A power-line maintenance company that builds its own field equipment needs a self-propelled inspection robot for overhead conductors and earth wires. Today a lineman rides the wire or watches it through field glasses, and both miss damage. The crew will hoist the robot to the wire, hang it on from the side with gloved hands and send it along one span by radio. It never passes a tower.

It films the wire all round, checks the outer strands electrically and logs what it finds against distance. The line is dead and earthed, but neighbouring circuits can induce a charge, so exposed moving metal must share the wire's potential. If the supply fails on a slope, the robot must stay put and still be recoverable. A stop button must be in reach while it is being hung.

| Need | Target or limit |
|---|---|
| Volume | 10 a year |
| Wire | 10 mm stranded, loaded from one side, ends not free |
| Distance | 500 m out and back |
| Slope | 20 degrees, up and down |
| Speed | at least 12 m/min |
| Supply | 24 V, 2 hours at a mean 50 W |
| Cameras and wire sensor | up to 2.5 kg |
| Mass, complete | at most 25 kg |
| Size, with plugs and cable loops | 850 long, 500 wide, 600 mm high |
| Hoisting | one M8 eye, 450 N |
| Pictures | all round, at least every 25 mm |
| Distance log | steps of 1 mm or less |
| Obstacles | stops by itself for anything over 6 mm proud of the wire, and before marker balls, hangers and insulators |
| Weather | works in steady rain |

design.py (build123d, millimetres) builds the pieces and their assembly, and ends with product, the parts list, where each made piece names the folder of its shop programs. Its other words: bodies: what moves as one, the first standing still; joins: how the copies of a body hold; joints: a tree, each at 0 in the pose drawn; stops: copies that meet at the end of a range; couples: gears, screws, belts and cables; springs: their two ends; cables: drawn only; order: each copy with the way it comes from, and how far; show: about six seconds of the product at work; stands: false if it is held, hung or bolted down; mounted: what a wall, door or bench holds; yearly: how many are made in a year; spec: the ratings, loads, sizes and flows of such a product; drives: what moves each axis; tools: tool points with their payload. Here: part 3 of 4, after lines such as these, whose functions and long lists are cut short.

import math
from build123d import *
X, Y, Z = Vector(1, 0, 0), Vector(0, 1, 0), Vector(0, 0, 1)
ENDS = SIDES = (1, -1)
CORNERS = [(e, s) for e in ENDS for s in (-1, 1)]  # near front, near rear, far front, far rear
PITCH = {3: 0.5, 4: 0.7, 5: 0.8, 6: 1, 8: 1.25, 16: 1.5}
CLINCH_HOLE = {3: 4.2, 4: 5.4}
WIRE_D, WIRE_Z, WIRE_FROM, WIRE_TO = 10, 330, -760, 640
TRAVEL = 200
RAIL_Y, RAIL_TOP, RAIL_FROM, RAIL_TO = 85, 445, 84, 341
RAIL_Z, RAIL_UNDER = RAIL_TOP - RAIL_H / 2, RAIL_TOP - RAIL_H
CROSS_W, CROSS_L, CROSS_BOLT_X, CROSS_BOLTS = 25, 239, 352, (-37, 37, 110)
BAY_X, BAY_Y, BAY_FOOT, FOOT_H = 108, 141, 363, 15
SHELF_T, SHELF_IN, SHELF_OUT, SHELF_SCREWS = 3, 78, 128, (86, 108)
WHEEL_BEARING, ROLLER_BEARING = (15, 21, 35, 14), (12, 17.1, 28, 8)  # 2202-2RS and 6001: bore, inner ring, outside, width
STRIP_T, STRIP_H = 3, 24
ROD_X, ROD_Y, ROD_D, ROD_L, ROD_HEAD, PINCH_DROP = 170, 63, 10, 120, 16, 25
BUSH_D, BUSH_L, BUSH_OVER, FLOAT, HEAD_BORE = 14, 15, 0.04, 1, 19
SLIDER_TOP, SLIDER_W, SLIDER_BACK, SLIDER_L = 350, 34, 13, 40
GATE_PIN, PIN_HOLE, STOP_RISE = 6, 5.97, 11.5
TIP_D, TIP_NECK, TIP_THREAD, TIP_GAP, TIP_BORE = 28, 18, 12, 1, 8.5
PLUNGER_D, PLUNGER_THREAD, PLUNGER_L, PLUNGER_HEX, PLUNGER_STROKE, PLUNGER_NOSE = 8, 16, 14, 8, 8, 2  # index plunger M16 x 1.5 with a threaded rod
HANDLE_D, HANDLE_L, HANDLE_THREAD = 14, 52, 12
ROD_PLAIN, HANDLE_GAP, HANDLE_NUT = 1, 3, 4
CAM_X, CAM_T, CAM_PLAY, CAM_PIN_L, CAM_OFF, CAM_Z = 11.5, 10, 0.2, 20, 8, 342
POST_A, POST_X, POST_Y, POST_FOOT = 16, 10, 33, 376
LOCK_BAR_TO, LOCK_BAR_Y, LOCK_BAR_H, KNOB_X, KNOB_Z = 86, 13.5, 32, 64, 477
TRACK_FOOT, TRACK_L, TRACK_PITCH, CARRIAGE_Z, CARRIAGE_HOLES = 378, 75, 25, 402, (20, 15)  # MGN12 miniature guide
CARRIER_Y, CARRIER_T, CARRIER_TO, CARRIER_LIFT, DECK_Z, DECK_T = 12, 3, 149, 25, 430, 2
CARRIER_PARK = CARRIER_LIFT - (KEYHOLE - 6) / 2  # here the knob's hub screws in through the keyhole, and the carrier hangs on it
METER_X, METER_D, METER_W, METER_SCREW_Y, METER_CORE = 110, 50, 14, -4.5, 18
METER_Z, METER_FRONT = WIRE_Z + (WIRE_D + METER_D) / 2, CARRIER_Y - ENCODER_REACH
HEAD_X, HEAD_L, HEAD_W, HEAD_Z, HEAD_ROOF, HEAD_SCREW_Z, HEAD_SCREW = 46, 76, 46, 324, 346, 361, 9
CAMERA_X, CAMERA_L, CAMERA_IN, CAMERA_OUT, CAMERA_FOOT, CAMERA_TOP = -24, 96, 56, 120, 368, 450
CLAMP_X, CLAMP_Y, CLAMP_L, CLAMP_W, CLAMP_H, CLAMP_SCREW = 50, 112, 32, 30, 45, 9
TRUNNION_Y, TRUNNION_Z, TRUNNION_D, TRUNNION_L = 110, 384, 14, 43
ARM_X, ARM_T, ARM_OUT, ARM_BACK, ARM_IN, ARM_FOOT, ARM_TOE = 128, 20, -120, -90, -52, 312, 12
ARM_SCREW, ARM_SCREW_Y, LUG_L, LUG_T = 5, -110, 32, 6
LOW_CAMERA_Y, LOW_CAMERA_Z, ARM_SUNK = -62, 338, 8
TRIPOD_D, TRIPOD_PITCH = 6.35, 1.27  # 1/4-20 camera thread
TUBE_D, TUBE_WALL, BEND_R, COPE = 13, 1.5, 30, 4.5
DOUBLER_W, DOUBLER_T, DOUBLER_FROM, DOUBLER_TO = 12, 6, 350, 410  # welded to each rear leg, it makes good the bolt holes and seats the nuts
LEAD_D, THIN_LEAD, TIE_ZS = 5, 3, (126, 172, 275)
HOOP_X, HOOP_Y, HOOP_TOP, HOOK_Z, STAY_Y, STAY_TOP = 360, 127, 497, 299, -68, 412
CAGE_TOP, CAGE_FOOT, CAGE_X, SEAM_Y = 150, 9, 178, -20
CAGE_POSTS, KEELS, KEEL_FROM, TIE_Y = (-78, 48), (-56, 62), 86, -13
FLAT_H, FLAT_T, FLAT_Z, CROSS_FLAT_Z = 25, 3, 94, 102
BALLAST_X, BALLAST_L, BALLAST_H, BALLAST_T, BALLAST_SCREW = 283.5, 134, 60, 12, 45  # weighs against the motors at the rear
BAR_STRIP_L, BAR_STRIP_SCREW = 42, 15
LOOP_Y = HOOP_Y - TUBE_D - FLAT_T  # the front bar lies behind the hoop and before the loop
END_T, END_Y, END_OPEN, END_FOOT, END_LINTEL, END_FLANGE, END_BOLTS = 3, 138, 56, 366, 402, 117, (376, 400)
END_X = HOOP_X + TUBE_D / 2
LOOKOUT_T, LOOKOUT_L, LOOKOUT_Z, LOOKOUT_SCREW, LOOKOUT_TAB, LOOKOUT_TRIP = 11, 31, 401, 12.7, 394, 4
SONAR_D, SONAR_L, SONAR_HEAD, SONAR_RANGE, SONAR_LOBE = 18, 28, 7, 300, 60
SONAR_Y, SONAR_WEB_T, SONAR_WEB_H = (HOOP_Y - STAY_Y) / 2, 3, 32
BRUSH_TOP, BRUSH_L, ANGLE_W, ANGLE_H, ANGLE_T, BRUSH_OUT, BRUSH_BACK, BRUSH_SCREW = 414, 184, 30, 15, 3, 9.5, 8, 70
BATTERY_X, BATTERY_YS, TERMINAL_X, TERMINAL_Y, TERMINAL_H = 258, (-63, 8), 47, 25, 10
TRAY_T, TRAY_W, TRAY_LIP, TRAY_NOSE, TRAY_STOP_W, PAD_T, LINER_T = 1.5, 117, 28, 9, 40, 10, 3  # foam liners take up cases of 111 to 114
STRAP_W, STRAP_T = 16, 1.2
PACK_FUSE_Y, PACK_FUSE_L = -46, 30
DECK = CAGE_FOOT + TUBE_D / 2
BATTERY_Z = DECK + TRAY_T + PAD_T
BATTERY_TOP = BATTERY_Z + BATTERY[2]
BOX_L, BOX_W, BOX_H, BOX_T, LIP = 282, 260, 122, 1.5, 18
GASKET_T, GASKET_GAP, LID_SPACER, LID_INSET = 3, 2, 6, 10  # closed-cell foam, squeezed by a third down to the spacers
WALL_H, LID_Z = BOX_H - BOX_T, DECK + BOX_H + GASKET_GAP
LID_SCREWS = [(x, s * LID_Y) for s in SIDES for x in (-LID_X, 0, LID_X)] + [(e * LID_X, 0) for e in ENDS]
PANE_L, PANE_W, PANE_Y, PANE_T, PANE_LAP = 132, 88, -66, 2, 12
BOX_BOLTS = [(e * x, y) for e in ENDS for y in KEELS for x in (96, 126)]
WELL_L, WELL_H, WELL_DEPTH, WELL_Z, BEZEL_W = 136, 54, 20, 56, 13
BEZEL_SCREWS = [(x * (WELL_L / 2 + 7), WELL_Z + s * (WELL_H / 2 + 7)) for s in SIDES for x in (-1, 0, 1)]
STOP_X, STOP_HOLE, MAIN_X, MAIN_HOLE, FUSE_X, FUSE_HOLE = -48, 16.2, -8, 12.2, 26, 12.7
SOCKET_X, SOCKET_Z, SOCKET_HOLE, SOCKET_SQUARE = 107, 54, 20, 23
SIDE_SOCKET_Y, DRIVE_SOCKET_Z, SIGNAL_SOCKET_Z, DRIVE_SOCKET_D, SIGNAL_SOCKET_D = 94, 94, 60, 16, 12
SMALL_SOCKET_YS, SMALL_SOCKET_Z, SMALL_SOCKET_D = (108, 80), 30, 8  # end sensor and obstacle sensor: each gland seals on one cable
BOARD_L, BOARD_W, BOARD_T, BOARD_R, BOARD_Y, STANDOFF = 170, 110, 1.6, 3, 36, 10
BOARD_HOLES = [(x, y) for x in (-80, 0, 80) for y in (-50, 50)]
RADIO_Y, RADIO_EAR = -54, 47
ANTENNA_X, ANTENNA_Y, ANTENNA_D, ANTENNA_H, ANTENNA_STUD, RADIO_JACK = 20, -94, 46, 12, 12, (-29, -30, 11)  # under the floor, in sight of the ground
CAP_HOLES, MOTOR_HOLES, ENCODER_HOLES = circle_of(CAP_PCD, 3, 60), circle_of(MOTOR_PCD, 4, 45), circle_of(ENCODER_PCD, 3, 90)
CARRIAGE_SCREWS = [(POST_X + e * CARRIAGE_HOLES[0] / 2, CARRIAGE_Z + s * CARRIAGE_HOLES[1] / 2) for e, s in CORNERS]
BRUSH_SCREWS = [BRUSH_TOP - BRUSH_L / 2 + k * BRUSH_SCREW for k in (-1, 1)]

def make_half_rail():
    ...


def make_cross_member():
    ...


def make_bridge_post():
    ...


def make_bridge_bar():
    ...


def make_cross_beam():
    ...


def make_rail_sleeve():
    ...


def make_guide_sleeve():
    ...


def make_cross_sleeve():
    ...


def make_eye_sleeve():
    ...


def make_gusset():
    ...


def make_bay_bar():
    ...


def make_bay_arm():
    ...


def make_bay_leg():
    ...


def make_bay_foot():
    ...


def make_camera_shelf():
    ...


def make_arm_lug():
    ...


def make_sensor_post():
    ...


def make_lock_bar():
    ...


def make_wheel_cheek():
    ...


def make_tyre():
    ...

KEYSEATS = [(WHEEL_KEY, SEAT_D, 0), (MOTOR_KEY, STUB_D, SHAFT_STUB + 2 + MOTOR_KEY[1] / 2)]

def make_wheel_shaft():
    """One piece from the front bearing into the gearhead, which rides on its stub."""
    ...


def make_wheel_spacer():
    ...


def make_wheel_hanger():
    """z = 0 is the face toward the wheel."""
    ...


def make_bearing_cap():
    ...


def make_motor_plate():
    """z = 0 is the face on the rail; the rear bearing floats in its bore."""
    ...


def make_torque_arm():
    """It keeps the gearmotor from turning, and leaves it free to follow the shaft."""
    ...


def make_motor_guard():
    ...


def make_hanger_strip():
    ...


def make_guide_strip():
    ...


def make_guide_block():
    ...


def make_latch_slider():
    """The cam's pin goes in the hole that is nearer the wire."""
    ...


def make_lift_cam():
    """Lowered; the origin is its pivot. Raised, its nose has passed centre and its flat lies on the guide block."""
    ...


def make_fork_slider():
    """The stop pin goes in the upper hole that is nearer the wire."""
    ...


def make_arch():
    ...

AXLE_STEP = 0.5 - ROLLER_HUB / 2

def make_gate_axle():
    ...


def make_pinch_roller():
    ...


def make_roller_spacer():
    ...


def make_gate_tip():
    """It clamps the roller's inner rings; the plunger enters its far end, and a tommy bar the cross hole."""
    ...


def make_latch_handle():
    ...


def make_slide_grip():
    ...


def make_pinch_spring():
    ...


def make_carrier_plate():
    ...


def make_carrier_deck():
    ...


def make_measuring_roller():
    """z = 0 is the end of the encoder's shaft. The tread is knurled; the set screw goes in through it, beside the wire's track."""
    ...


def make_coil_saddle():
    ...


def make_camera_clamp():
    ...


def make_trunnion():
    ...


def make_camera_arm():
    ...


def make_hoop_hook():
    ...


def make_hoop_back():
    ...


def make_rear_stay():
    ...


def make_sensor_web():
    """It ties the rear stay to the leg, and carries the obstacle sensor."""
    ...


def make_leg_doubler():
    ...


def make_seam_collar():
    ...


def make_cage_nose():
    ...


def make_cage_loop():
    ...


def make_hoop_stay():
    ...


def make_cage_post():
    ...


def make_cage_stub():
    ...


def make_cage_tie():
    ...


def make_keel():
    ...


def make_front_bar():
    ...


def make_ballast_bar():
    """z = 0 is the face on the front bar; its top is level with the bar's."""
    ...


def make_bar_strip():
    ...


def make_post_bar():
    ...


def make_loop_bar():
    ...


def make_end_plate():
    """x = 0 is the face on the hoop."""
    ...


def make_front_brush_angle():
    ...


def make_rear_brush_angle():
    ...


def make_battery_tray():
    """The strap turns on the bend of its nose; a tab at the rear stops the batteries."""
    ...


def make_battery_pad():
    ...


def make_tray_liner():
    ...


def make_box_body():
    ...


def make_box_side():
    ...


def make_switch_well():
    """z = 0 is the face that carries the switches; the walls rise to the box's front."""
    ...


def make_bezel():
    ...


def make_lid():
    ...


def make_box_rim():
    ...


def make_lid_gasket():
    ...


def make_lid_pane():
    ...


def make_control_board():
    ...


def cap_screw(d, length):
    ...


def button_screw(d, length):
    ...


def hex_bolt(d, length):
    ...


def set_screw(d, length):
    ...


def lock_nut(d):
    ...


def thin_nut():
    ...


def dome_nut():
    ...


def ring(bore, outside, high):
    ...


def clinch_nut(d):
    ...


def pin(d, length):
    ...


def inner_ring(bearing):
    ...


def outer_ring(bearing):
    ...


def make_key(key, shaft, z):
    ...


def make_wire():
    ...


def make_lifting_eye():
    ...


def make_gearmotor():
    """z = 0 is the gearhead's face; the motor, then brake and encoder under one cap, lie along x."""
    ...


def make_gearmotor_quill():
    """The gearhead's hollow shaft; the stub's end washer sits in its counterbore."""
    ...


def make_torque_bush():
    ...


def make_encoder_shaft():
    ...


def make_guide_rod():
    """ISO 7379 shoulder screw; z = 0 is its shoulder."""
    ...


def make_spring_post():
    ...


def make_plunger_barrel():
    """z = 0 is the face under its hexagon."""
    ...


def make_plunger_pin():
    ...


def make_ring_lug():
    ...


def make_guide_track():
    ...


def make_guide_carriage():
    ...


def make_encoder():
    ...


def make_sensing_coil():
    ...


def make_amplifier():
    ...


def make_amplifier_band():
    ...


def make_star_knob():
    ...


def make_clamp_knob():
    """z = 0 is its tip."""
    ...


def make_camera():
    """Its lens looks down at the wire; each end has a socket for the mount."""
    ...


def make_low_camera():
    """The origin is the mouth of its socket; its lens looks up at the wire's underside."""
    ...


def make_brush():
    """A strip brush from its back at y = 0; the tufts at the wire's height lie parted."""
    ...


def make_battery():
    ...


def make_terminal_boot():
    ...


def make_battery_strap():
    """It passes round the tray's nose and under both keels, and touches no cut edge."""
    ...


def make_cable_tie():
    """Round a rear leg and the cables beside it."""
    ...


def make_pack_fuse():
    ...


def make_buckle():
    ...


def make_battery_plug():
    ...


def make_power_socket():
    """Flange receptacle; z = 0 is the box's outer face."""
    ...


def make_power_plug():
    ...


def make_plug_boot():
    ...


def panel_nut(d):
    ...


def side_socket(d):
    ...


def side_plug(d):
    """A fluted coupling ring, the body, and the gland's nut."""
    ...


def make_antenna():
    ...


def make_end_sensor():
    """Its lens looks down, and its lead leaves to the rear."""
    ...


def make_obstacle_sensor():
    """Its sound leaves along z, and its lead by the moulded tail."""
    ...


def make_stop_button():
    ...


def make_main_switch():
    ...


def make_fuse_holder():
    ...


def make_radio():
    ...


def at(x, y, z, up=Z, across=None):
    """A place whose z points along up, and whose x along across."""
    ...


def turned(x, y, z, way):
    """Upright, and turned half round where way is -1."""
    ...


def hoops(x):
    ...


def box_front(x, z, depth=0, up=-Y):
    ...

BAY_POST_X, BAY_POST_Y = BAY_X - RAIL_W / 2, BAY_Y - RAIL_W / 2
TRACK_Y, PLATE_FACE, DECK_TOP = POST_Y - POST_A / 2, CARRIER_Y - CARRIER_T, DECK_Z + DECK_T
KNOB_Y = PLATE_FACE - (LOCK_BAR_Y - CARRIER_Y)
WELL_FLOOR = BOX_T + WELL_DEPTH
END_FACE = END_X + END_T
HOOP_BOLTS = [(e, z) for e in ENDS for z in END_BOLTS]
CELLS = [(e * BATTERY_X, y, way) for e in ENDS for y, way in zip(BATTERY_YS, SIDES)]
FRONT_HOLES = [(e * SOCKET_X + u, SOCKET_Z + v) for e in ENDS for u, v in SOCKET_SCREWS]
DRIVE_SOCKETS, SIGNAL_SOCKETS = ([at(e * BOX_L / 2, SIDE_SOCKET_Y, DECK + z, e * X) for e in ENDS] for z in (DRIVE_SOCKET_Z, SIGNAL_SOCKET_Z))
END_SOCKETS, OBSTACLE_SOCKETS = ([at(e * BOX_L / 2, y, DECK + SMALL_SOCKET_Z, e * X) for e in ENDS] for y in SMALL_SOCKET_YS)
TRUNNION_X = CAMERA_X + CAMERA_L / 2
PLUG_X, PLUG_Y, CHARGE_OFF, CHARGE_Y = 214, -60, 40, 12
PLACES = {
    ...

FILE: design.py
    "Encoder": [at(METER_X, CARRIER_Y, METER_Z, Y)],
    "Encoder shaft": [at(METER_X, 0, METER_Z, Y)],
    "Encoder screw": [at(METER_X + u, PLATE_FACE, METER_Z + v, -Y) for u, v in ENCODER_HOLES],
    "Measuring roller": [at(METER_X, METER_FRONT, METER_Z, Y)],
    "Roller set screw": [at(METER_X + 2.5 + 6, METER_SCREW_Y, METER_Z, X)],
    "Coil saddle": [at(HEAD_X, 0, HEAD_Z)],
    "Sensing coil": [at(HEAD_X, 0, HEAD_Z)],
    "Saddle screw": [at(HEAD_X + e * HEAD_SCREW, -PLATE_FACE, HEAD_SCREW_Z, -Y) for e in ENDS],
    "Saddle nut": [at(HEAD_X + e * HEAD_SCREW, CARRIER_Y, HEAD_SCREW_Z, Y) for e in ENDS],
    "Star knob": [at(KNOB_X, KNOB_Y, KNOB_Z, -Y)],

    "Camera shelf": [at(0, 0, BAY_FOOT, -Z), at(0, 0, BAY_FOOT - SHELF_T)],
    "Shelf screw": [at(e * BAY_POST_X, -s * y, BAY_FOOT - SHELF_T, -Z) for s in SIDES for e in ENDS for y in SHELF_SCREWS],
    "Camera clamp": [turned(CLAMP_X, -s * CLAMP_Y, BAY_FOOT, -s) for s in SIDES],
    "Clamp screw": [at(CLAMP_X + e * CLAMP_SCREW, -s * CLAMP_Y, BAY_FOOT - SHELF_T, -Z) for s in SIDES for e in ENDS],
    "Clamp knob": [at(CLAMP_X, -s * (TRUNNION_Y + TRUNNION_D / 2 - 0.03), TRUNNION_Z, -s * Y) for s in SIDES],
    "Trunnion": [at(TRUNNION_X, -s * TRUNNION_Y, TRUNNION_Z, X) for s in SIDES],
    "Trunnion screw": [at(TRUNNION_X + TRUNNION_L, -s * TRUNNION_Y, TRUNNION_Z, X) for s in SIDES],
    "Camera": [turned(CAMERA_X, 0, 0, -s) for s in SIDES],
    "Camera arm": [at(ARM_X, 0, 0)],
    "Arm screw": [at(ARM_X + e * ARM_SCREW, ARM_SCREW_Y, RAIL_UNDER + LUG_T) for e in ENDS],
    "Low camera": [at(ARM_X - ARM_T / 2, LOW_CAMERA_Y, LOW_CAMERA_Z)],
    "Low camera screw": [at(ARM_X + ARM_T / 2 - ARM_SUNK, LOW_CAMERA_Y, LOW_CAMERA_Z, X)],

    "Hoop hook": hoops(HOOP_X),
    "Hoop back": hoops(HOOP_X),
    "Leg doubler": [turned(e * (HOOP_X - TUBE_D / 2), HOOP_Y, 0, -e) for e in ENDS],
    "Seam collar": [at(e * HOOP_X, y, z, Y) for e in ENDS for y, z in ((0, HOOP_TOP), (SEAM_Y, CAGE_FOOT))],
    "Cage nose": hoops(HOOP_X),
    "Cage loop": hoops(CAGE_X),
    "Hoop stay": [at(e * HOOP_X, STAY_Y, 0) for e in ENDS],
    "Rear stay": hoops(HOOP_X),
    "Sensor web": [at(e * (HOOP_X - SONAR_WEB_T / 2), SONAR_Y, WIRE_Z, e * X) for e in ENDS],
    "Obstacle sensor": [at(e * (HOOP_X + SONAR_WEB_T / 2), SONAR_Y, WIRE_Z, e * X) for e in ENDS],
    "Obstacle nut": [at(e * (HOOP_X - SONAR_WEB_T / 2), SONAR_Y, WIRE_Z, -e * X) for e in ENDS],
    "Cage post": [at(e * HOOP_X, y, 0) for e in ENDS for y in CAGE_POSTS],
    "Cage stub": [at(e * CAGE_X, TIE_Y + TUBE_D + 1, 0) for e in ENDS],
    "Cage tie": [at(0, TIE_Y, CAGE_TOP, e * X, Z) for e in ENDS],
    "Keel": [at(0, y, CAGE_FOOT, e * X, Z) for e in ENDS for y in KEELS],
    "Post bar": [at(e * (HOOP_X - TUBE_D / 2), 0, CROSS_FLAT_Z, -e * X, Y) for e in ENDS],
    "Loop bar": [at(e * (CAGE_X - TUBE_D / 2), 0, FLAT_Z, -e * X, Y) for e in ENDS],
    "Battery tray": [at(e * BATTERY_X, 0, DECK) for e in ENDS],
    "Front bar": [at(e * (HOOP_X + CAGE_X) / 2, TUBE_D / 2 - HOOP_Y, FLAT_Z, Y, e * X) for e in ENDS],
    "Bar strip": [at(e * (CAGE_X + BAR_STRIP_SCREW), TUBE_D / 2 - HOOP_Y, FLAT_Z, -Y) for e in ENDS],
    "Ballast bar": [at(e * BALLAST_X, TUBE_D / 2 - HOOP_Y, FLAT_Z, -Y) for e in ENDS],
    "Ballast screw": [at(e * (BALLAST_X + k * BALLAST_SCREW), TUBE_D / 2 - HOOP_Y + FLAT_T, FLAT_Z, Y) for e in ENDS for k in SIDES],
    "Strip screw": [at(e * (CAGE_X + 2 * BAR_STRIP_SCREW), TUBE_D / 2 - HOOP_Y - STRIP_T, FLAT_Z, -Y) for e in ENDS],
    "Strip nut": [at(e * (CAGE_X + 2 * BAR_STRIP_SCREW), TUBE_D / 2 - HOOP_Y + FLAT_T, FLAT_Z, Y) for e in ENDS],
    "Bar screw": [at(e * x, y - TUBE_D / 2, FLAT_Z, -Y) for e in ENDS for x, y in ((CAGE_X, -LOOP_Y - FLAT_T - STRIP_T), (HOOP_X, -HOOP_Y))],
    "Bar nut": [at(e * x, y + TUBE_D / 2, FLAT_Z, Y) for e in ENDS for x, y in ((CAGE_X, -LOOP_Y), (HOOP_X, FLAT_T - HOOP_Y))],
    "End plate": [turned(e * END_X, 0, 0, e) for e in ENDS],
    "Cross bolt": [at(e * CROSS_BOLT_X, y, RAIL_UNDER - END_T, -Z) for e in ENDS for y in CROSS_BOLTS],
    "Cross washer": [at(e * CROSS_BOLT_X, y, RAIL_TOP) for e in ENDS for y in CROSS_BOLTS],
    "Dome nut": [at(e * CROSS_BOLT_X, y, RAIL_TOP + 1) for e in ENDS for y in CROSS_BOLTS],
    "Hoop bolt": [at(e * END_FACE, -HOOP_Y, z, e * X) for e, z in HOOP_BOLTS],
    "Hoop nut": [at(e * (HOOP_X - TUBE_D / 2), -HOOP_Y, z, -e * X) for e, z in HOOP_BOLTS],
    "Leg bolt": [at(e * END_FACE, HOOP_Y, z, e * X) for e, z in HOOP_BOLTS],
    "Leg nut": [at(e * (HOOP_X - TUBE_D / 2 - DOUBLER_T), HOOP_Y, z, -e * X) for e, z in HOOP_BOLTS],
    "End sensor": [at(e * (END_X - LOOKOUT_T / 2), 0, LOOKOUT_Z) for e in ENDS],
    "Sensor screw": [at(e * END_FACE, s * LOOKOUT_SCREW, LOOKOUT_Z, e * X) for e, s in CORNERS],
    "Stay bolt": [at(e * END_FACE + ANGLE_T * (e > 0), -s * STAY_Y, z, e * X) for e, s in CORNERS for z in END_BOLTS],
    "Stay nut": [at(e * (HOOP_X - TUBE_D / 2), -s * STAY_Y, z, -e * X) for e, s in CORNERS for z in END_BOLTS],
    "Front brush angle": [at(END_FACE, -END_OPEN, 0)],
    "Rear brush angle": [at(END_FACE, END_OPEN, 0)],
    "Brush": [turned(END_FACE + BRUSH_OUT, -s * END_OPEN, 0, -s) for s in SIDES],
    "Brush screw": [at(END_FACE + BRUSH_OUT, -s * (END_OPEN + ANGLE_T), z, -s * Y) for s in SIDES for z in BRUSH_SCREWS],

    "Battery pad": [at(e * BATTERY_X, 0, DECK + TRAY_T) for e in ENDS],
    "Tray liner": [at(e * BATTERY_X + s * (TRAY_W - LINER_T) / 2 - LINER_T / 2, 0, 0, X, Y) for e, s in CORNERS],
    "Battery": [turned(x, y, BATTERY_Z, way) for x, y, way in CELLS],
    "Minus terminal": [at(x + way * TERMINAL_X, y - way * TERMINAL_Y, BATTERY_TOP - TERMINAL_H) for x, y, way in CELLS],
    "Plus terminal": [at(x - way * TERMINAL_X, y - way * TERMINAL_Y, BATTERY_TOP - TERMINAL_H) for x, y, way in CELLS],
    "Battery strap": [at(e * BATTERY_X, 0, 0) for e in ENDS],
    "Buckle": [at(e * BATTERY_X, -28, BATTERY_TOP + STRAP_T) for e in ENDS],
    "Pack fuse": [at(e * BATTERY_X + TERMINAL_X, PACK_FUSE_Y, BATTERY_TOP) for e in ENDS],
    "Cable tie": [at(e * HOOP_X, HOOP_Y, z, e * Z, e * X) for e in ENDS for z in TIE_ZS],
    "Battery plug": [at(x, PLUG_Y, BATTERY_TOP) for x in (PLUG_X, PLUG_X - 2 * BATTERY_X)],
    "Charging plug": [at(e * BATTERY_X - CHARGE_OFF, CHARGE_Y, BATTERY_TOP, Z, Y) for e in ENDS],

    "Box body": [at(0, 0, DECK)],
    "Box side": [at(e * (BOX_L - BOX_T) / 2 - BOX_T / 2, 0, DECK, X, Y) for e in ENDS],
    "Box rim": [at(0, 0, DECK + WALL_H)],
    "Switch well": [box_front(0, WELL_Z, WELL_FLOOR)],
    "Bezel": [box_front(0, WELL_Z)],
    "Bezel screw": [box_front(x, z, -BOX_T) for x, z in BEZEL_SCREWS],
    "Bezel nut": [box_front(x, z, BOX_T, Y) for x, z in BEZEL_SCREWS],
    "Stop button": [box_front(STOP_X, WELL_Z, WELL_FLOOR)],
    "Main switch": [box_front(MAIN_X, WELL_Z, WELL_FLOOR)],
    "Fuse holder": [box_front(FUSE_X, WELL_Z, WELL_FLOOR)],
    "Small panel nut": [box_front(x, WELL_Z, WELL_FLOOR + BOX_T, Y) for x in (MAIN_X, FUSE_X)] + [place * Pos(0, 0, -BOX_T) * Rot(180, 0, 0) for place in SIGNAL_SOCKETS],
    "Large panel nut": [box_front(STOP_X, WELL_Z, WELL_FLOOR + BOX_T, Y)] + [place * Pos(0, 0, -BOX_T) * Rot(180, 0, 0) for place in DRIVE_SOCKETS],
    "Power socket": [box_front(e * SOCKET_X, SOCKET_Z) for e in ENDS],
    "Power plug": [box_front(e * SOCKET_X, SOCKET_Z) for e in ENDS],
    "Plug boot": [box_front(-SOCKET_X, SOCKET_Z)],
    "Socket screw": [box_front(x, z, -3) for x, z in FRONT_HOLES],
    "Socket nut": [box_front(x, z, BOX_T, Y) for x, z in FRONT_HOLES],
    "Drive socket": DRIVE_SOCKETS,
    "Drive plug": DRIVE_SOCKETS,
    "Sensor socket": SIGNAL_SOCKETS[:1],
    "Sensor plug": SIGNAL_SOCKETS[:1],
    "Camera socket": SIGNAL_SOCKETS[1:],
    "Camera plug": SIGNAL_SOCKETS[1:],
    "End socket": END_SOCKETS,
    "End plug": END_SOCKETS,
    "Obstacle socket": OBSTACLE_SOCKETS,
    "Obstacle plug": OBSTACLE_SOCKETS,
    "Lead socket nut": [place * Pos(0, 0, -BOX_T) * Rot(180, 0, 0) for place in END_SOCKETS + OBSTACLE_SOCKETS],
    "Antenna": [at(ANTENNA_X, ANTENNA_Y, DECK, -Z)],
    "Antenna nut": [at(ANTENNA_X, ANTENNA_Y, DECK + BOX_T)],
    "Lid nut": [at(x, y, DECK + WALL_H, -Z) for x, y in LID_SCREWS],
    "Floor nut": [at(x, y, DECK + BOX_T) for x, y in BOX_BOLTS],
    "Radio nut": [at(e * RADIO_EAR, RADIO_Y, DECK, -Z) for e in ENDS],
    "Standoff": [at(x, BOARD_Y + y, DECK) for x, y in BOARD_HOLES],
    "Control board": [at(0, BOARD_Y, DECK + STANDOFF)],
    "Board screw": [at(x, BOARD_Y + y, DECK + STANDOFF + BOARD_T) for x, y in BOARD_HOLES],
    "Radio": [at(0, RADIO_Y, DECK + BOX_T)],
    "Radio screw": [at(e * RADIO_EAR, RADIO_Y, DECK + BOX_T + 2) for e in ENDS],
    "Box bolt": [at(x, y, CAGE_FOOT - TUBE_D / 2, -Z) for x, y in BOX_BOLTS],
    "Lid gasket": [at(0, 0, DECK + BOX_H + (GASKET_GAP - GASKET_T) / 2)],
    "Lid spacer": [at(x, y, DECK + BOX_H) for x, y in LID_SCREWS],
    "Lid": [at(0, 0, LID_Z)],
    "Lid pane": [at(0, PANE_Y, LID_Z + BOX_T)],
    "Lid screw": [at(x, y, LID_Z + BOX_T) for x, y in LID_SCREWS],
}


def copies(name, piece):
    return [place * piece for place in PLACES[name]]


if __name__ == "__main__":
    assembly = Compound(children=[
        *copies("Wire", make_wire()),  # Wire
        *copies("Half rail", make_half_rail()),  # Half rail
        *copies("Cross member", make_cross_member()),  # Cross member
        *copies("Bridge post", make_bridge_post()),  # Bridge post
        *copies("Bridge bar", make_bridge_bar()),  # Bridge bar
        *copies("Cross beam", make_cross_beam()),  # Cross beam
        *copies("Gusset", make_gusset()),  # Gusset
        *copies("Bay bar", make_bay_bar()),  # Bay bar
        *copies("Bay arm", make_bay_arm()),  # Bay arm
        *copies("Bay leg", make_bay_leg()),  # Bay leg
        *copies("Bay foot", make_bay_foot()),  # Bay foot
        *copies("Arm lug", make_arm_lug()),  # Arm lug
        *copies("Sensor post", make_sensor_post()),  # Sensor post
        *copies("Lock bar", make_lock_bar()),  # Lock bar
        *copies("Rail sleeve", make_rail_sleeve()),  # Rail sleeve
        *copies("Guide sleeve", make_guide_sleeve()),  # Guide sleeve
        *copies("Cross sleeve", make_cross_sleeve()),  # Cross sleeve
        *copies("Eye sleeve", make_eye_sleeve()),  # Eye sleeve
        *copies("Lifting eye", make_lifting_eye()),  # Lifting eye
        *copies("Eye washer", ring(8.4, 16, 1.6)),  # Eye washer
        *copies("Eye nut", lock_nut(8)),  # Eye nut
        *copies("Wheel cheek", make_wheel_cheek()),  # Wheel cheek
        *copies("Tyre", make_tyre()),  # Tyre
        *copies("Cheek screw", cap_screw(5, 25)),  # Cheek screw
        *copies("Cheek nut", lock_nut(5)),  # Cheek nut
        *copies("Wheel shaft", make_wheel_shaft()),  # Wheel shaft
        *copies("Wheel key", make_key(*KEYSEATS[0])),  # Wheel key
        *copies("Wheel spacer", make_wheel_spacer()),  # Wheel spacer
        *copies("Shaft washer", ring(6.4, 17, 3)),  # Shaft washer
        *copies("Shaft bolt", hex_bolt(6, 14)),  # Shaft bolt
        *copies("Wheel hanger", make_wheel_hanger()),  # Wheel hanger
        *copies("Front inner ring", inner_ring(WHEEL_BEARING)),  # Front inner ring
        *copies("Front outer ring", outer_ring(WHEEL_BEARING)),  # Front outer ring
        *copies("Bearing cap", make_bearing_cap()),  # Bearing cap
        *copies("Cap screw", button_screw(3, 8)),  # Cap screw
        *copies("Motor plate", make_motor_plate()),  # Motor plate
        *copies("Rear inner ring", inner_ring(WHEEL_BEARING)),  # Rear inner ring
        *copies("Rear outer ring", outer_ring(WHEEL_BEARING)),  # Rear outer ring
        *copies("Gearmotor", make_gearmotor()),  # Gearmotor
        *copies("Gearmotor shaft", make_gearmotor_quill()),  # Gearmotor shaft
        *copies("Motor key", make_key(*KEYSEATS[1])),  # Motor key
        *copies("Stub washer", ring(5.3, 15, 2)),  # Stub washer
        *copies("Stub screw", cap_screw(5, 12)),  # Stub screw
        *copies("Torque arm", make_torque_arm()),  # Torque arm
        *copies("Torque bush", make_torque_bush()),  # Torque bush
        *copies("Torque bolt", button_screw(6, 35)),  # Torque bolt
        *copies("Torque nut", lock_nut(6)),  # Torque nut
        *copies("Motor screw", button_screw(5, 12)),  # Motor screw
        *copies("Motor guard", make_motor_guard()),  # Motor guard
        *copies("Plate bolt", button_screw(6, 35)),  # Plate bolt
        *copies("Hanger strip", make_hanger_strip()),  # Hanger strip
        *copies("Hanger bolt", button_screw(6, 35)),  # Hanger bolt
        *copies("Guide block", make_guide_block()),  # Guide block
        *copies("Guide bush", ring(ROD_D + 0.03, BUSH_D + BUSH_OVER, BUSH_L)),  # Guide bush
        *copies("Float bush", ring(ROD_D + 2 * FLOAT, BUSH_D + BUSH_OVER, BUSH_L)),  # Float bush
        *copies("Guide strip", make_guide_strip()),  # Guide strip
        *copies("Guide screw", cap_screw(5, 40)),  # Guide screw
        *copies("Guide nut", lock_nut(5)),  # Guide nut
        *copies("Guide rod", make_guide_rod()),  # Guide rod
        *copies("Upper spring post", make_spring_post()),  # Upper spring post
        *copies("Lower spring post", make_spring_post()),  # Lower spring post
        *copies("Pinch spring", make_pinch_spring()),  # Pinch spring
        *copies("Latch slider", make_latch_slider()),  # Latch slider
        *copies("Fork slider", make_fork_slider()),  # Fork slider
        *copies("Arch", make_arch()),  # Arch
        *copies("Arch screw", cap_screw(5, 12)),  # Arch screw
        *copies("Gate pin", pin(GATE_PIN, SLIDER_L)),  # Gate pin
        *copies("Stop pin", pin(GATE_PIN, SLIDER_L)),  # Stop pin
        *copies("Gate axle", make_gate_axle()),  # Gate axle
        *copies("Pinch roller", make_pinch_roller()),  # Pinch roller
        *copies("Roller inner ring", inner_ring(ROLLER_BEARING)),  # Roller inner ring
        *copies("Roller outer ring", outer_ring(ROLLER_BEARING)),  # Roller outer ring
        *copies("Roller spacer", make_roller_spacer()),  # Roller spacer
        *copies("Gate tip", make_gate_tip()),  # Gate tip
        *copies("Plunger barrel", make_plunger_barrel()),  # Plunger barrel
        *copies("Plunger pin", make_plunger_pin()),  # Plunger pin
        *copies("Handle nut", thin_nut()),  # Handle nut
        *copies("Latch handle", make_latch_handle()),  # Latch handle
        *copies("Cam pin", pin(GATE_PIN, CAM_PIN_L)),  # Cam pin
        *copies("Lift cam", make_lift_cam()),  # Lift cam
        *copies("Slide grip", make_slide_grip()),  # Slide grip
        *copies("Grip screw", cap_screw(6, 60)),  # Grip screw
        *copies("Ring lug", make_ring_lug()),  # Ring lug
        *copies("Lock washer", ring(3.2, 6, 0.4)),  # Lock washer
        *copies("Lug screw", button_screw(3, 6)),  # Lug screw
        *copies("Guide track", make_guide_track()),  # Guide track
        *copies("Guide carriage", make_guide_carriage()),  # Guide carriage
        *copies("Track screw", cap_screw(3, 10)),  # Track screw
        *copies("Carrier plate", make_carrier_plate()),  # Carrier plate
        *copies("Carriage screw", button_screw(3, 6)),  # Carriage screw
        *copies("Carrier deck", make_carrier_deck()),  # Carrier deck
        *copies("Amplifier", make_amplifier()),  # Amplifier
        *copies("Amplifier band", make_amplifier_band()),  # Amplifier band
        *copies("Band screw", cap_screw(4, 16)),  # Band screw
        *copies("Band nut", lock_nut(4)),  # Band nut
        *copies("Encoder", make_encoder()),  # Encoder
        *copies("Encoder shaft", make_encoder_shaft()),  # Encoder shaft
        *copies("Encoder screw", button_screw(3, 8)),  # Encoder screw
        *copies("Measuring roller", make_measuring_roller()),  # Measuring roller
        *copies("Roller set screw", set_screw(3, 6)),  # Roller set screw
        *copies("Coil saddle", make_coil_saddle()),  # Coil saddle
        *copies("Sensing coil", make_sensing_coil()),  # Sensing coil
        *copies("Saddle screw", cap_screw(4, 30)),  # Saddle screw
        *copies("Saddle nut", lock_nut(4)),  # Saddle nut
        *copies("Star knob", make_star_knob()),  # Star knob
        *copies("Camera shelf", make_camera_shelf()),  # Camera shelf
        *copies("Shelf screw", button_screw(4, 12)),  # Shelf screw
        *copies("Camera clamp", make_camera_clamp()),  # Camera clamp
        *copies("Clamp screw", button_screw(4, 10)),  # Clamp screw
        *copies("Clamp knob", make_clamp_knob()),  # Clamp knob
        *copies("Trunnion", make_trunnion()),  # Trunnion
        *copies("Trunnion screw", cap_screw(TRIPOD_D, 50.8)),  # Trunnion screw
        *copies("Camera", make_camera()),  # Camera
        *copies("Camera arm", make_camera_arm()),  # Camera arm
        *copies("Arm screw", cap_screw(4, 16)),  # Arm screw
        *copies("Low camera", make_low_camera()),  # Low camera
        *copies("Low camera screw", cap_screw(TRIPOD_D, 19.05)),  # Low camera screw
        *copies("Hoop hook", make_hoop_hook()),  # Hoop hook
        *copies("Hoop back", make_hoop_back()),  # Hoop back
        *copies("Leg doubler", make_leg_doubler()),  # Leg doubler
        *copies("Seam collar", make_seam_collar()),  # Seam collar
        *copies("Cage nose", make_cage_nose()),  # Cage nose
        *copies("Cage loop", make_cage_loop()),  # Cage loop
        *copies("Hoop stay", make_hoop_stay()),  # Hoop stay
        *copies("Rear stay", make_rear_stay()),  # Rear stay
        *copies("Sensor web", make_sensor_web()),  # Sensor web
        *copies("Obstacle sensor", make_obstacle_sensor()),  # Obstacle sensor
        *copies("Obstacle nut", panel_nut(SONAR_D)),  # Obstacle nut
        *copies("Cage post", make_cage_post()),  # Cage post
        *copies("Cage stub", make_cage_stub()),  # Cage stub
        *copies("Cage tie", make_cage_tie()),  # Cage tie
        *copies("Keel", make_keel()),  # Keel
        *copies("Post bar", make_post_bar()),  # Post bar
        *copies("Loop bar", make_loop_bar()),  # Loop bar
        *copies("Battery tray", make_battery_tray()),  # Battery tray

        *copies("Front bar", make_front_bar()),  # Front bar
        *copies("Bar strip", make_bar_strip()),  # Bar strip
        *copies("Strip screw", button_screw(4, 12)),  # Strip screw
        *copies("Strip nut", lock_nut(4)),  # Strip nut
        *copies("Bar screw", button_screw(4, 25)),  # Bar screw
        *copies("Bar nut", lock_nut(4)),  # Bar nut
        *copies("Ballast bar", make_ballast_bar()),  # Ballast bar
        *copies("Ballast screw", button_screw(4, 12)),  # Ballast screw
        *copies("End plate", make_end_plate()),  # End plate
        *copies("Cross bolt", cap_screw(5, 35)),  # Cross bolt
        *copies("Cross washer", ring(5.3, 10, 1)),  # Cross washer
        *copies("Dome nut", dome_nut()),  # Dome nut
        *copies("Hoop bolt", cap_screw(4, 25)),  # Hoop bolt
        *copies("Hoop nut", lock_nut(4)),  # Hoop nut
        *copies("Leg bolt", cap_screw(4, 30)),  # Leg bolt
        *copies("Leg nut", lock_nut(4)),  # Leg nut
        *copies("End sensor", make_end_sensor()),  # End sensor
        *copies("Sensor screw", button_screw(3, 10)),  # Sensor screw
        *copies("Stay bolt", button_screw(4, 25)),  # Stay bolt
        *copies("Stay nut", lock_nut(4)),  # Stay nut
        *copies("Front brush angle", make_front_brush_angle()),  # Front brush angle
        *copies("Rear brush angle", make_rear_brush_angle()),  # Rear brush angle
        *copies("Brush", make_brush()),  # Brush
        *copies("Brush screw", button_screw(3, 8)),  # Brush screw
        *copies("Battery pad", make_battery_pad()),  # Battery pad
        *copies("Tray liner", make_tray_liner()),  # Tray liner
        *copies("Battery", make_battery()),  # Battery
        *copies("Minus terminal", make_terminal_boot()),  # Minus terminal
        *copies("Plus terminal", make_terminal_boot()),  # Plus terminal
        *copies("Battery strap", make_battery_strap()),  # Battery strap
        *copies("Buckle", make_buckle()),  # Buckle
        *copies("Pack fuse", make_pack_fuse()),  # Pack fuse
        *copies("Cable tie", make_cable_tie()),  # Cable tie
        *copies("Battery plug", make_battery_plug()),  # Battery plug
        *copies("Charging plug", make_battery_plug()),  # Charging plug
        *copies("Box body", make_box_body()),  # Box body
        *copies("Box side", make_box_side()),  # Box side
        *copies("Box rim", make_box_rim()),  # Box rim
        *copies("Switch well", make_switch_well()),  # Switch well
        *copies("Bezel", make_bezel()),  # Bezel
        *copies("Bezel screw", button_screw(3, 8)),  # Bezel screw
        *copies("Bezel nut", lock_nut(3)),  # Bezel nut
        *copies("Stop button", make_stop_button()),  # Stop button
        *copies("Main switch", make_main_switch()),  # Main switch
        *copies("Fuse holder", make_fuse_holder()),  # Fuse holder
        *copies("Small panel nut", panel_nut(12)),  # Small panel nut
        *copies("Large panel nut", panel_nut(16)),  # Large panel nut
        *copies("Power socket", make_power_socket()),  # Power socket
        *copies("Power plug", make_power_plug()),  # Power plug
        *copies("Plug boot", make_plug_boot()),  # Plug boot
        *copies("Socket screw", button_screw(3, 10)),  # Socket screw
        *copies("Socket nut", lock_nut(3)),  # Socket nut
        *copies("Drive socket", side_socket(DRIVE_SOCKET_D)),  # Drive socket
        *copies("Drive plug", side_plug(DRIVE_SOCKET_D)),  # Drive plug
        *copies("Sensor socket", side_socket(SIGNAL_SOCKET_D)),  # Sensor socket
        *copies("Sensor plug", side_plug(SIGNAL_SOCKET_D)),  # Sensor plug
        *copies("Camera socket", side_socket(SIGNAL_SOCKET_D)),  # Camera socket
        *copies("Camera plug", side_plug(SIGNAL_SOCKET_D)),  # Camera plug
        *copies("End socket", side_socket(SMALL_SOCKET_D)),  # End socket
        *copies("End plug", side_plug(SMALL_SOCKET_D)),  # End plug
        *copies("Obstacle socket", side_socket(SMALL_SOCKET_D)),  # Obstacle socket
        *copies("Obstacle plug", side_plug(SMALL_SOCKET_D)),  # Obstacle plug
        *copies("Lead socket nut", panel_nut(SMALL_SOCKET_D)),  # Lead socket nut
        *copies("Antenna", make_antenna()),  # Antenna
        *copies("Antenna nut", panel_nut(ANTENNA_STUD)),  # Antenna nut
        *copies("Lid nut", clinch_nut(3)),  # Lid nut
        *copies("Floor nut", clinch_nut(4)),  # Floor nut
        *copies("Radio nut", clinch_nut(3)),  # Radio nut
        *copies("Standoff", ring(3, CLINCH_HOLE[3], STANDOFF)),  # Standoff
        *copies("Control board", make_control_board()),  # Control board
        *copies("Board screw", button_screw(3, 6)),  # Board screw
        *copies("Radio", make_radio()),  # Radio
        *copies("Radio screw", button_screw(3, 6)),  # Radio screw
        *copies("Box bolt", button_screw(4, 20)),  # Box bolt
        *copies("Lid gasket", make_lid_gasket()),  # Lid gasket
        *copies("Lid spacer", ring(3.2, LID_SPACER, GASKET_GAP)),  # Lid spacer
        *copies("Lid", make_lid()),  # Lid
        *copies("Lid pane", make_lid_pane()),  # Lid pane
        *copies("Lid screw", cap_screw(3, 8)),  # Lid screw
    ])


# ---------------------------------------------------------------- product

def every(*names):
    return [f"{name}-{k + 1}" for name in names for k in range(len(PLACES[name]))]


def share(end, *names):
    """The copies at one end: 0 is the near one, or the front, and 1 the other."""
    return [copy for name in names for half in [len(PLACES[name]) // 2] for copy in every(name)[end * half:(end + 1) * half]]


def made(material, finish, *names):
    return {name: {"folder": name.lower().replace(" ", "_"), "material": material, "finish": finish} for name in names}


def standard(size, *names):
    return {name: {"bought": size, "finish": "stainless steel"} for name in names}


def unit(what, finish, grams, *threads, **more):
    return {"bought": what, "finish": finish, "grams": grams, **({"threads": list(threads)} if threads else {}), **more}


def thread(male, d, start, way, length, pitch=None):
    return {"male": male, "d": d, "pitch": pitch or PITCH[d], "from": list(start), "to": list(Vector(start) + way * length)}


MOTOR = "right-angle DC gear motor 24 V 30 W, hypoid 60:1, 12 mm keyed hollow shaft, with power-off brake, its hand release, and open-collector Hall encoder"
WHEEL_RACE = "self-aligning ball bearing 2202-2RS, 15 x 35 x 14"
ENCODER = "incremental encoder 38 mm, 6 x 20 shaft with a flat, 500 pulses, 5 V, open collector"
PLUNGER = "index plunger M16 x 1.5, 8 mm pin with a coned nose, 8 mm stroke, spring-loaded, with M8 rod"
GUIDE = "miniature linear guide MGN12C"
CELL = "sealed lithium iron phosphate battery 12.8 V 3 Ah in a YTX4L case, with cell electronics fit for two in series, and terminal boots"
STRAP = "webbing strap 16 mm with cam buckle"
POWER_PLUG = "round power plug, 2 poles, sleeve contacts, 10 A, keyed, IP67"
POST_THREAD = thread(True, 4, (0, 0, 0), -Z, 7)
SIDE_LEADS = [("Drive", DRIVE_SOCKET_D, "8 poles, 5 A", 12), ("Sensor", SIGNAL_SOCKET_D, "8 poles, 2 A", 8), ("Camera", SIGNAL_SOCKET_D, "4 poles, 4 A", 8),
              ("End", SMALL_SOCKET_D, "4 poles, 3 A", 4), ("Obstacle", SMALL_SOCKET_D, "3 poles, 3 A", 4)]  # no plug fits a socket of another kind

PIECES = {
    **made("aluminium 6063-T6", "aluminium", "Half rail", "Cross member", "Bridge post", "Bridge bar", "Cross beam", "Bay bar", "Bay arm", "Bay leg", "Bay foot", "Sensor post", "Lock bar",
           "Motor guard", "Hoop stay", "Cage post", "Cage stub", "Cage tie", "Front bar", "Post bar", "Loop bar"),
    **made("aluminium 6061-T6", "aluminium", "Hoop hook", "Hoop back", "Rear stay", "Cage nose", "Cage loop", "Keel", "Leg doubler", "Seam collar"),
    **made("aluminium 6063-T6", "black paint", "Front brush angle", "Rear brush angle"),
    **made("aluminium 5052-H32", "aluminium", "Gusset", "Arm lug", "Camera shelf", "Bearing cap", "Torque arm", "Hanger strip", "Guide strip", "Arch", "Carrier plate", "Carrier deck", "End plate",
           "Sensor web", "Bar strip", "Battery tray", "Box body", "Box side", "Box rim", "Switch well", "Bezel", "Lid"),
    **made("aluminium 6061-T6", "aluminium", "Wheel cheek", "Wheel spacer", "Wheel hanger", "Motor plate", "Guide block", "Latch slider", "Fork slider", "Pinch roller", "Roller spacer",
           "Gate tip", "Lift cam", "Slide grip", "Measuring roller", "Camera arm", "Trunnion", "Rail sleeve", "Guide sleeve", "Cross sleeve", "Eye sleeve"),
    **made("aluminium 6061-T6", "#e2400e paint", "Camera clamp"),
    **made("stainless steel 303", "stainless steel", "Wheel shaft", "Gate axle"),
    **made("stainless steel 304", "stainless steel", "Ballast bar"),
    **made("aluminium 6061-T6", "#4a3a30 paint", "Latch handle"),
    **made("stainless steel 304", "bronze", "Pinch spring"),  # the tint that stress relieving leaves
    **made("rubber CR", "black rubber", "Tyre"),
    **made("foam", "black rubber", "Battery pad", "Tray liner", "Lid gasket"),
    **made("ASA", "black plastic", "Coil saddle"),
    **made("PC", "#dfe6f2 plastic", "Lid pane"),
    **made("FR4", "green plastic", "Control board"),

    **standard("ISO4762 M3x8", "Lid screw"),
    **standard("ISO4762 M3x10", "Track screw"),
    **standard("ISO4762 M4x16", "Arm screw", "Band screw"),
    **standard("ISO4762 M4x25", "Hoop bolt"),
    **standard("ISO4762 M4x30", "Saddle screw", "Leg bolt"),
    **standard("ISO4762 M5x12", "Arch screw", "Stub screw"),
    **standard("ISO4762 M5x25", "Cheek screw"),
    **standard("ISO4762 M5x35", "Cross bolt"),
    **standard("ISO4762 M5x40", "Guide screw"),
    **standard("ISO4762 M6x60", "Grip screw"),
    **standard("ISO7380 M3x6", "Carriage screw", "Board screw", "Radio screw", "Lug screw"),
    **standard("ISO7380 M3x8", "Cap screw", "Encoder screw", "Bezel screw"),
    "Brush screw": {"bought": "ISO7380 M3x8", "finish": "blackened steel"},
    **standard("ISO7380 M3x10", "Socket screw", "Sensor screw"),
    **standard("ISO7380 M4x10", "Clamp screw"),
    **standard("ISO7380 M4x12", "Shelf screw", "Strip screw", "Ballast screw"),
    **standard("ISO7380 M4x20", "Box bolt"),
    **standard("ISO7380 M4x25", "Stay bolt", "Bar screw"),
    **standard("ISO7380 M5x12", "Motor screw"),
    **standard("ISO7380 M6x35", "Hanger bolt", "Plate bolt", "Torque bolt"),
    **standard("ISO4017 M6x14", "Shaft bolt"),
    **standard("ISO4026 M3x6", "Roller set screw"),
    **standard("ISO10511 M3", "Bezel nut", "Socket nut"),
    **standard("ISO10511 M4", "Band nut", "Saddle nut", "Bar nut", "Hoop nut", "Leg nut", "Stay nut", "Strip nut"),
    **standard("ISO7040 M5", "Cheek nut", "Guide nut"),
    **standard("ISO7040 M6", "Torque nut"),
    **standard("ISO7040 M8", "Eye nut"),
    **standard("ISO4035 M8", "Handle nut"),
    **standard("DIN1587 M5", "Dome nut"),
    **standard("ISO7089 M5", "Cross washer"),
    **standard("ISO7089 M8", "Eye washer"),
    **standard("ISO2338 6x40", "Gate pin", "Stop pin"),
    **standard("ISO2338 6x20", "Cam pin"),
    **standard("CLINCH M3", "Lid nut", "Radio nut"),
    **standard("CLINCH M4", "Floor nut"),
    **standard("STANDOFF M3x10", "Standoff"),
    **standard("BEARING 6001", "Roller inner ring", "Roller outer ring"),

    "Wire": unit("length of overhead conductor, 10 mm, aluminium on a steel core", "#8a8c78 paint", 330),
    "Lifting eye": unit("eye bolt M8 x 32, stainless", "stainless steel", 65, thread(True, 8, (0, 0, 0), -Z, 32)),
    "Wheel key": unit("parallel key DIN 6885 A 5 x 5 x 16, stainless", "stainless steel", 3),
    "Motor key": unit("parallel key DIN 6885 A 4 x 4 x 20, stainless", "stainless steel", 2),
    **{f"{side} {name} ring": unit(WHEEL_RACE, "stainless steel", grams) for side in ("Front", "Rear") for name, grams in (("inner", 17), ("outer", 38))},
    "Stub washer": unit("heavy washer DIN 7349 M5, stainless", "stainless steel", 2),
    "Torque bush": unit("rubber-metal bush 6 x 16 x 14 / 22", "zinc steel", 14),
    "Shaft washer": unit("heavy washer DIN 6340 M6, stainless", "stainless steel", 5),
    "Gearmotor": unit(MOTOR, "black paint", 1150, *(thread(False, 5, (u, v, 0), Z, 10) for u, v in MOTOR_HOLES)),
    "Gearmotor shaft": unit(MOTOR, "steel", 40),
    "Guide bush": unit("sintered bronze bush 10 x 14 x 15, oil-filled", "bronze", 8),
    "Float bush": unit("bronze-backed PTFE bush 12 x 14 x 15", "bronze", 5),
    "Guide rod": unit("shoulder screw ISO 7379 10 x 120 M8, stainless", "stainless steel", 88, thread(True, 8, (0, 0, 0), -Z, 13)),
    "Upper spring post": unit("spring post M4, stainless", "stainless steel", 4, POST_THREAD),
    "Lower spring post": unit("spring post M4, stainless", "stainless steel", 4, POST_THREAD),
    "Plunger barrel": unit(PLUNGER, "stainless steel", 29, thread(True, PLUNGER_THREAD, (0, 0, 0), -Z, PLUNGER_L)),
    "Plunger pin": unit(PLUNGER, "stainless steel", 18, thread(True, 8, (0, 0, PLUNGER_HEX + ROD_PLAIN), Z, HANDLE_GAP - ROD_PLAIN + HANDLE_NUT + HANDLE_THREAD)),
    "Ring lug": unit("crimp ring lug M3, tinned", "stainless steel", 1),
    "Lock washer": {"bought": "toothed lock washer DIN 6797 M3", "finish": "stainless steel", "material": "stainless steel 304"},
    "Guide track": unit(GUIDE, "stainless steel", 49),
    "Guide carriage": unit(GUIDE, "stainless steel", 34, *(thread(False, 3, (x - POST_X, -13, z), Y, 4) for x, z in CARRIAGE_SCREWS)),
    "Encoder": unit(ENCODER, "black paint", 95, *(thread(False, 3, (u, -v, 0), Z, 7) for u, v in ENCODER_HOLES)),
    "Encoder shaft": unit(ENCODER, "stainless steel", 9),
    "Sensing coil": unit("eddy-current saddle coil 100 kHz 10 mA, potted behind a ceramic wear face", "copper", 8),
    "Amplifier": unit("eddy-current amplifier 24 V 2 W, IP65", "white paint", 160),
    "Amplifier band": unit("saddle clamp 40 mm, coated steel", "black paint", 22),
    "Star knob": unit("star knob M6 x 20 with a locking patch", "black plastic", 19, thread(True, 6, (0, 0, 0), -Z, 20)),
    "Clamp knob": unit("knurled thumb screw M5", "stainless steel", 28, thread(True, 5, (0, 0, 0), Z, 13)),
    "Camera": unit("recording camera with lamp 24 V 4 W, opto trigger input, IP66", "#15171f plastic", 380, *(thread(False, TRIPOD_D, (e * CAMERA_L / 2, TRUNNION_Y, TRUNNION_Z), -e * X, 9, TRIPOD_PITCH) for e in ENDS)),
    "Low camera": unit("compact recording camera with lamp 24 V 3 W, opto trigger input, IP66", "#15171f plastic", 130, thread(False, TRIPOD_D, (0, 0, 0), -X, 9, TRIPOD_PITCH)),
    "Trunnion screw": unit("socket cap screw 1/4-20 x 2 in, stainless", "stainless steel", 15, thread(True, TRIPOD_D, (0, 0, -25.4), -Z, 25.4, TRIPOD_PITCH)),
    "Low camera screw": unit("socket cap screw 1/4-20 x 3/4 in, stainless", "stainless steel", 7, thread(True, TRIPOD_D, (0, 0, 0), -Z, 19.05, TRIPOD_PITCH)),
    "Brush": unit("nylon strip brush 184 x 56", "#2c2e48 plastic", 55, *(thread(False, 3, (0, 0, z), -Y, 6.5) for z in BRUSH_SCREWS)),
    "Battery": unit(CELL, "black plastic", 480),
    "Minus terminal": unit(CELL, "black plastic", 10),  # both terminals are cast into the battery's lid, each under its boot
    "Plus terminal": unit(CELL, "red plastic", 10),
    "Battery strap": unit(STRAP, "#a9a584 plastic", 10, material="webbing", flexible=True),
    "Buckle": unit(STRAP, "stainless steel", 18),
    "Pack fuse": unit("splash-proof in-line holder with blade fuse 10 A", "black plastic", 8),  # like the battery plug, it is held by its leads
    "Cable tie": unit("cable tie 4 x 1, UV-proof", "black plastic", 1, flexible=True),
    "Battery plug": unit("sealed battery connector pair, 2 poles, 15 A, keyed, IP67", "white plastic", 12),
    "Charging plug": unit("sealed battery connector with its blanking cap, 2 poles, 15 A, keyed, IP67", "white plastic", 12),
    "Power socket": unit("round flange socket, 2 poles, 10 A, keyed, IP67", "black plastic", 22, thread(True, SOCKET_HOLE, (0, 0, 5), Z, 10, 1)),
    "Power plug": unit(POWER_PLUG, "black plastic", 45, thread(False, SOCKET_HOLE, (0, 0, 6), Z, 9, 1)),
    "Plug boot": unit(POWER_PLUG, "black rubber", 5),
    **{f"{name} socket": unit(f"round panel socket M{d} with its panel seal, {rating}, keyed, IP67", "black plastic", grams, thread(True, d, (0, 0, 0), -Z, 12, 1), thread(True, d, (0, 0, 3), Z, 9, 1)) for name, d, rating, grams in SIDE_LEADS},
    **{f"{name} plug": unit(f"round plug M{d}, {rating}, keyed, IP67", "#14182a plastic", grams + 10, thread(False, d, (0, 0, 4), Z, 8, 1)) for name, d, rating, grams in SIDE_LEADS},
    "End sensor": unit(f"laser distance switch 24 V 0.5 W, PNP normally closed, taught to trip {LOOKOUT_TRIP} mm over the wire, IP67", "black plastic", 20,
                       *(thread(False, 3, (-LOOKOUT_T / 2, s * LOOKOUT_SCREW, 0), X, LOOKOUT_T) for s in SIDES)),
    "Obstacle sensor": unit(f"ultrasonic proximity sensor M18, 24 V 0.5 W, PNP normally closed, {SONAR_LOBE} degree lobe, set to {SONAR_RANGE} mm, IP67", "black plastic", 30, thread(True, SONAR_D, (0, 0, 0), -Z, SONAR_L, 1)),
    "Obstacle nut": unit("panel nut M18 x 1", "stainless steel", 3, thread(False, SONAR_D, (0, 0, 0), Z, 3, 1)),
    "Antenna": unit("low-profile antenna 2.4 GHz, M12 stud with its seal, IP67", "black plastic", 35, thread(True, ANTENNA_STUD, (0, 0, 0), -Z, 12, 1)),
    "Stop button": unit("emergency stop button 16 mm, latching, 24 V 3 A, IP65", "red plastic", 16, thread(True, 16, (0, 0, 0), -Z, 9, 1)),
    "Main switch": unit("sealed toggle switch, 2 poles, 24 V 15 A", "black plastic", 20, thread(True, 12, (0, 0, 0), -Z, 8, 1)),
    "Fuse holder": unit("panel fuse holder with fuse 10 A, IP65", "light grey plastic", 10, thread(True, 12, (0, 0, 0), -Z, 9, 1)),
    **{name: unit("panel nut M12 x 1", "stainless steel", 2, thread(False, 12, (0, 0, 0), Z, 3, 1)) for name in ("Small panel nut", "Antenna nut")},
    "Large panel nut": unit("panel nut M16 x 1", "stainless steel", 3, thread(False, 16, (0, 0, 0), Z, 3, 1)),
    "Lead socket nut": unit("panel nut M8 x 1", "stainless steel", 1, thread(False, SMALL_SOCKET_D, (0, 0, 0), Z, 3, 1)),
    "Lid spacer": {"bought": "spacer ring 3.2 x 6 x 2", "finish": "stainless steel", "material": "stainless steel 304"},
    "Radio": unit("radio modem 2.4 GHz with an antenna socket, 5 V 1 W", "dark grey paint", 130),
}
PIECES["Gate axle"]["threads"] = [thread(True, 8, (0, 0, AXLE_STEP - 3), -Z, TIP_THREAD - 3)]
PIECES["Gate tip"]["threads"] = [thread(False, 8, (0, 0, 0), Z, TIP_THREAD + 2)]

# What moves at each end, by body
MOVING = {
    "wheel": ("Wheel cheek", "Tyre", "Cheek screw", "Cheek nut", "Wheel shaft", "Wheel key", "Wheel spacer", "Shaft washer", "Shaft bolt", "Front inner ring", "Rear inner ring",
              "Gearmotor shaft", "Motor key", "Stub washer", "Stub screw"),
    "slide": ("Guide rod", "Lower spring post", "Latch slider", "Fork slider", "Arch", "Arch screw", "Gate pin", "Stop pin", "Plunger barrel", "Cam pin"),
    "lever": ("Lift cam", "Slide grip", "Grip screw"),
    "gate": ("Gate axle", "Roller inner ring", "Roller spacer", "Gate tip"),
    "roller": ("Pinch roller", "Roller outer ring"),
    "latch": ("Plunger pin", "Handle nut", "Latch handle"),
}
NAMED_ENDS = list(enumerate(zip(("near", "far"), ENDS)))
BODIES = {f"{end} {body}": share(k, *names) for k, (end, e) in NAMED_ENDS for body, names in MOVING.items()}
BOND = ("Ring lug", "Lock washer", "Lug screw")  # copies 1 and 2 on the frame, 3 and 4 on the slides, 5 on the sensor post, 6 on the carrier
for k, (end, e) in NAMED_ENDS:
    BODIES[f"{end} slide"] += [f"{name}-{k + 3}" for name in BOND]
BODIES["carrier"] = every("Guide carriage", "Carrier plate", "Carriage screw", "Carrier deck", "Amplifier", "Amplifier band", "Band screw", "Band nut", "Encoder", "Encoder screw",
                          "Coil saddle", "Sensing coil", "Saddle screw", "Saddle nut") + [f"{name}-6" for name in BOND]
BODIES["knob"] = every("Star knob")
BODIES["meter"] = every("Encoder shaft", "Measuring roller", "Roller set screw")
BODIES = {"line": ["Wire-1"], "frame": [c for c in every(*PLACES)[1:] if not any(c in body for body in BODIES.values())], **BODIES}


def joint(name, kind, on, moves, place, axis, **more):
    return {"name": name, "type": kind, "on": on, "moves": moves, "at": list(place), "axis": list(axis), **more}


JOINTS = [
    joint("travel", "slide", "line", "frame", (0, 0, WIRE_Z), X, range=[-TRAVEL, TRAVEL]),
    joint("sensor lift", "slide", "frame", "carrier", (POST_X, TRACK_Y, CARRIAGE_Z), Z, range=[0, CARRIER_LIFT], holds_by="load"),  # it floats on the wire
    joint("carrier lock", "screw", "frame", "knob", (KNOB_X, PLATE_FACE, KNOB_Z), Y, range=[0, 360 * (LOCK_BAR_Y - KNOB_Y) / PITCH[6]], pitch=PITCH[6], after={"sensor lift": CARRIER_PARK}),
    joint("meter", "hinge", "carrier", "meter", (METER_X, 0, METER_Z), Y),
]
STOPS = [{"joint": "sensor lift", "at": 0, "between": ["Measuring roller-1", "Wire-1"]}, {"joint": "sensor lift", "at": CARRIER_LIFT, "between": ["Carrier plate-1", "Star knob-1"]}]
COUPLES = [
    {"follows": "travel", "drive": "near wheel", "between": ["Wire-1", "Tyre-1"], "friction": True},
    {"follows": "far wheel", "drive": "travel", "between": ["Tyre-2", "Wire-1"], "friction": True},
    {"follows": "meter", "drive": "travel", "between": ["Measuring roller-1", "Wire-1"], "friction": True},
]
# TIG welds, made in jigs. The end frames are bent soft, welded, and then aged as one. The switch well's corners are welded shut,
# the sockets and switches bring their own flange seals, and the screws through the box's walls are set in sealant
# Screws without a lock nut or lock washer, the guide rods, gate tips, plungers and their handles take threadlocker
JOINS = [[a, b, "weld"] for a, b in [
    ("Arm lug-1", "Half rail-1"), ("Sensor post-1", "Cross beam-1"), ("Lock bar-1", "Cross beam-1"), *((bar, "Cross beam-1") for bar in every("Bridge bar")),
    *((piece, "Box body-1") for piece in every("Box side", "Box rim", "Switch well")), *((side, "Box rim-1") for side in every("Box side"))]]
JOINS += [[nut, "Box body-1", "press"] for nut in every("Floor nut", "Radio nut", "Standoff")] + [[nut, "Box rim-1", "press"] for nut in every("Lid nut")]
JOINS += [["Lid pane-1", "Lid-1", "glue"], ["Sensing coil-1", "Coil saddle-1", "glue"], ["Amplifier band-1", "Amplifier-1", "clamp"]]
